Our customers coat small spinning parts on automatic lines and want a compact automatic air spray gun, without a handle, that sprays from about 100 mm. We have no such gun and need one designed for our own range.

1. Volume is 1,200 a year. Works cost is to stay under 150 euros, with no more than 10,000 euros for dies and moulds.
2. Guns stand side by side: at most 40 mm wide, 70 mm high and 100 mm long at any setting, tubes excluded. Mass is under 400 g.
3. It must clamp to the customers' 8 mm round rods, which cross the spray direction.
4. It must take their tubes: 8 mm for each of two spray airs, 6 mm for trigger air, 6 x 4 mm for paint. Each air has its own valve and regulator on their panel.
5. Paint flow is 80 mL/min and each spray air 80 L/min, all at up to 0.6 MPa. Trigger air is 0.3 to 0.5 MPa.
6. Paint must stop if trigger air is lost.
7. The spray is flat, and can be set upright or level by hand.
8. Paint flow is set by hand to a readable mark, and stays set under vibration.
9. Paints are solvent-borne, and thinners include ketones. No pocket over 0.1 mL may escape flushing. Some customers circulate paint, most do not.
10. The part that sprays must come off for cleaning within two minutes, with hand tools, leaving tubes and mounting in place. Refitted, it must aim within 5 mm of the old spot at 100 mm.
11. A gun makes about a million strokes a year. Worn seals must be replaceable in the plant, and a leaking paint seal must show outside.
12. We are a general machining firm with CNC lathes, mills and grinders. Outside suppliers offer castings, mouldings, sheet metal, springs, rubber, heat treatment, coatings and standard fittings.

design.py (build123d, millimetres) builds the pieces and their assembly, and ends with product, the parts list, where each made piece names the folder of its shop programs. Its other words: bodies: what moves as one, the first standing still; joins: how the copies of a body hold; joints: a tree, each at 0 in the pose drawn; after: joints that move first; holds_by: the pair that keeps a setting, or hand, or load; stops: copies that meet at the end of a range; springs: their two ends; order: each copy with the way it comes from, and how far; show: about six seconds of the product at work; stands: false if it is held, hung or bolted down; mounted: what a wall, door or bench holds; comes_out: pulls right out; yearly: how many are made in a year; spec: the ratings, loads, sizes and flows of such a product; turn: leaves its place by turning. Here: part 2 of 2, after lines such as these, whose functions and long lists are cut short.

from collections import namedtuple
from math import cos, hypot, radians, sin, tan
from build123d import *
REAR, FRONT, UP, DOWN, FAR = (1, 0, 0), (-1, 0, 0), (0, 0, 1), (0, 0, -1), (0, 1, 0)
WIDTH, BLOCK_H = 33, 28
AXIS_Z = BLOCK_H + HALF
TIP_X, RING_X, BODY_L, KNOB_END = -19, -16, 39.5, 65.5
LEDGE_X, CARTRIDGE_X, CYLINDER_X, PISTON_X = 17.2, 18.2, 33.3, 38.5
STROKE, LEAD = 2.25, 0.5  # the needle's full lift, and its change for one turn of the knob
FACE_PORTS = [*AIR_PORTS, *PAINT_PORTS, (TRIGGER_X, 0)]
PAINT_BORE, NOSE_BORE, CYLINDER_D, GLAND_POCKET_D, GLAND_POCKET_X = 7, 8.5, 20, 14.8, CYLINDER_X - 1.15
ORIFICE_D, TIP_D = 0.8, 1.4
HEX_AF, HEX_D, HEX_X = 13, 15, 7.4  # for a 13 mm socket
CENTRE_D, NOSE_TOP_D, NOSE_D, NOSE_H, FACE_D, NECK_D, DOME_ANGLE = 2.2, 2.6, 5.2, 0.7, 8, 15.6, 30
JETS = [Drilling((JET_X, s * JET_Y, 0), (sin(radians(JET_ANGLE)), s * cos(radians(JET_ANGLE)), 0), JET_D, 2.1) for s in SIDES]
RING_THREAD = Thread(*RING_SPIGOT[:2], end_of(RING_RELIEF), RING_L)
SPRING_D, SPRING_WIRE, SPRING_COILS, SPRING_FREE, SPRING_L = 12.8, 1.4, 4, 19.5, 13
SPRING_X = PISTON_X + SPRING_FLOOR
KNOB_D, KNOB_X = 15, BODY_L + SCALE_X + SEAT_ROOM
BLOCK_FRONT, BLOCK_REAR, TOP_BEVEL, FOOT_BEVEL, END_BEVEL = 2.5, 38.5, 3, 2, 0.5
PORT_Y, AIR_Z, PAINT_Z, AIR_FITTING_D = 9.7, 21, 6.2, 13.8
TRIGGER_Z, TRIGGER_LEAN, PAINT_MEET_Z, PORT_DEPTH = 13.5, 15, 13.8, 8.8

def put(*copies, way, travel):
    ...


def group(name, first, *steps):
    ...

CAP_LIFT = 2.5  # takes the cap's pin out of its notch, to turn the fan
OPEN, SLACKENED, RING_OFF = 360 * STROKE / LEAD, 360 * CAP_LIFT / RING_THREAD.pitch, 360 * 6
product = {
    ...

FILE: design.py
    "joints": [
        {"name": "flow", "type": "screw", "on": "frame", "moves": "knob", "at": [KNOB_X, 0, AXIS_Z], "axis": REAR, "pitch": LEAD, "range": [0, OPEN],
         "holds_by": ["Knob O-ring-1", "Knob-1"]},
        {"name": "lift", "type": "slide", "on": "frame", "moves": "needle", "at": [PISTON_X, 0, AXIS_Z], "axis": REAR, "range": [0, STROKE], "after": {"flow": OPEN}},
        {"name": "ring", "type": "screw", "on": "frame", "moves": "ring", "at": [RING_X, 0, AXIS_Z], "axis": REAR, "pitch": RING_THREAD.pitch,
         "range": [-RING_OFF, 0], "comes_out": True},
        # The cap seats only at 0 and -90 degrees, in the two notches, and comes right off once the ring is off
        {"name": "fan", "type": "turn-slide", "on": "frame", "moves": "cap", "at": [TIP_X, 0, AXIS_Z], "axis": REAR,
         "range": {"slide": [-CAP_LIFT, 0], "turn": [-180, 180]}, "after": {"ring": -SLACKENED, "fan.slide": -CAP_LIFT}, "holds_by": ["Retaining ring-1", "Air cap-1"]},
    ],
    "stops": [{"joint": "flow", "at": 0, "between": ["Spindle-1", "Piston-1"]}, {"joint": "flow", "at": OPEN, "between": ["Spindle-1", "Dial-1"]},
              {"joint": "lift", "at": 0, "between": ["Needle-1", "Nozzle-1"]}, {"joint": "lift", "at": STROKE, "between": ["Piston-1", "Spindle-1"]},
              {"joint": "ring", "at": 0, "between": ["Retaining ring-1", "Air cap-1"]}],
    "springs": [{"copy": "Spring-1", "from": ["needle", [SPRING_X, 0, AXIS_Z]], "to": ["frame", [SPRING_X + SPRING_L, 0, AXIS_Z]]}],
    "order": [
        {"put": ["Block-1"]},
        put("Peg-1", way=UP, travel=10),
        put("Set screw-1", way=DOWN, travel=10),  # it has a locking patch, and is tightened once the mounting rod is in
        put("Earth screw-1", way=FRONT, travel=10),
        put("Gasket-1", way=REAR, travel=15),
        put("Paint connector-1", "Socket plug-1", way=REAR, travel=10),
        put("Air fitting-1", "Air fitting-2", way=REAR, travel=35),
        put("Trigger fitting-1", way=REAR, travel=35),
        group("nozzle", "Nozzle-1", put("Nozzle O-ring-1", way=REAR, travel=5)),
        group("cap", "Air cap-1", put("Cap pin-1", way=DOWN, travel=6)),
        group("cartridge", "Cartridge-1", put("Needle O-ring-1", way=FRONT, travel=6), put("Packing-1", way=FRONT, travel=5),
              put("Needle O-ring-2", way=REAR, travel=10), put("Guide bush-1", way=REAR, travel=8),
              put("Cartridge O-ring-1", way=FRONT, travel=20), put("Nose O-ring-1", way=FRONT, travel=5)),
        group("needle", "Piston-1", put("Piston O-ring-1", way=FRONT, travel=8), put("Needle-1", way=FRONT, travel=10)),
        group("dial", "Dial-1", put("Spindle-1", way=FRONT, travel=30), put("Knob O-ring-1", way=REAR, travel=6),
              put("Knob-1", way=REAR, travel=10), put("Knob screw-1", way=REAR, travel=12)),
        group("core", "Body-1", put("@nozzle", way=FRONT, travel=25), put("@cap", way=FRONT, travel=15), put("Retaining ring-1", way=FRONT, travel=25),
              put("@cartridge", way=REAR, travel=33), put("@needle", way=REAR, travel=70),
              put("Spring-1", way=REAR, travel=10), put("@dial", way=REAR, travel=20),  # with the knob unscrewed, to spare the seat
              put(*[f"Face O-ring-{k + 1}" for k in range(len(FACE_PORTS))], way=DOWN, travel=5)),
        group("plug", "Slotted plug-1", put("Plug O-ring-1", way=UP, travel=5)),
        put("@plug", way=DOWN, travel=15),  # it stays slack until the bolt is tight
        put("Stepped pin-1", way=UP, travel=20),
        put("@core", way=UP, travel=18),  # peg and pin line it up
        put("Bolt-1", way=DOWN, travel=40),
    ],
    "show": [
        {"move": move, "seconds": seconds} for move, seconds in (
            ({"flow": OPEN}, 1.5), *[({"lift": lift}, 0.3) for lift in (STROKE, 0, STROKE, 0)],
            ({"ring": -SLACKENED}, 0.7), ({"fan.slide": -CAP_LIFT}, 0.2), ({"fan.turn": -90}, 0.8), ({"fan.slide": 0}, 0.2), ({"ring": 0}, 0.7),
            ({"lift": STROKE}, 0.3), ({"lift": 0}, 0.3))],
    "stands": False, "mounted": ["Block-1"],
    "spec": {
        "size": [87, WIDTH, 61], "grams": 330,
        "mates": [["Block-1", "G1/8"]],  # the five ports are Rp1/8
        "loads": [*[{"in": copy, "bar": 6} for copy in ("Body-1", "Block-1", "Nozzle-1")], {"joint": "flow", "newton_metres": 0.3}],
        "flows": [  # outside valves time both spray airs: on 0.5 s before the paint, off 0.5 s after it
            {"of": "paint", "bar": 6, "in": [BLOCK_REAR + 26, -PORT_Y, PAINT_Z], "out": [TIP_X + 0.3, 0, AXIS_Z],
             "open": {"flow": OPEN, "lift": STROKE}, "shut": {"flow": OPEN, "lift": 0}, "bore": 0.4},
            {"of": "air", "bar": 6, "in": [BLOCK_REAR + 18, -PORT_Y, AIR_Z], "out": [TIP_X + 0.3, 0, AXIS_Z + (TIP_D + CENTRE_D) / 4], "bore": 0.3},
            {"of": "air", "bar": 6, "in": [BLOCK_REAR + 18, PORT_Y, AIR_Z], "out": list(Vector(TIP_X, 0, AXIS_Z) + JETS[1].at + Vector(JETS[1].along) * 0.3), "bore": 1},
            {"of": "air", "bar": 5, "in": [BLOCK_REAR + 15, 0, TRIGGER_Z], "out": [PISTON_X - 1.5, 0, AXIS_Z + (HEX_D + CYLINDER_D) / 4], "bore": 1.5},
        ],
    },
}
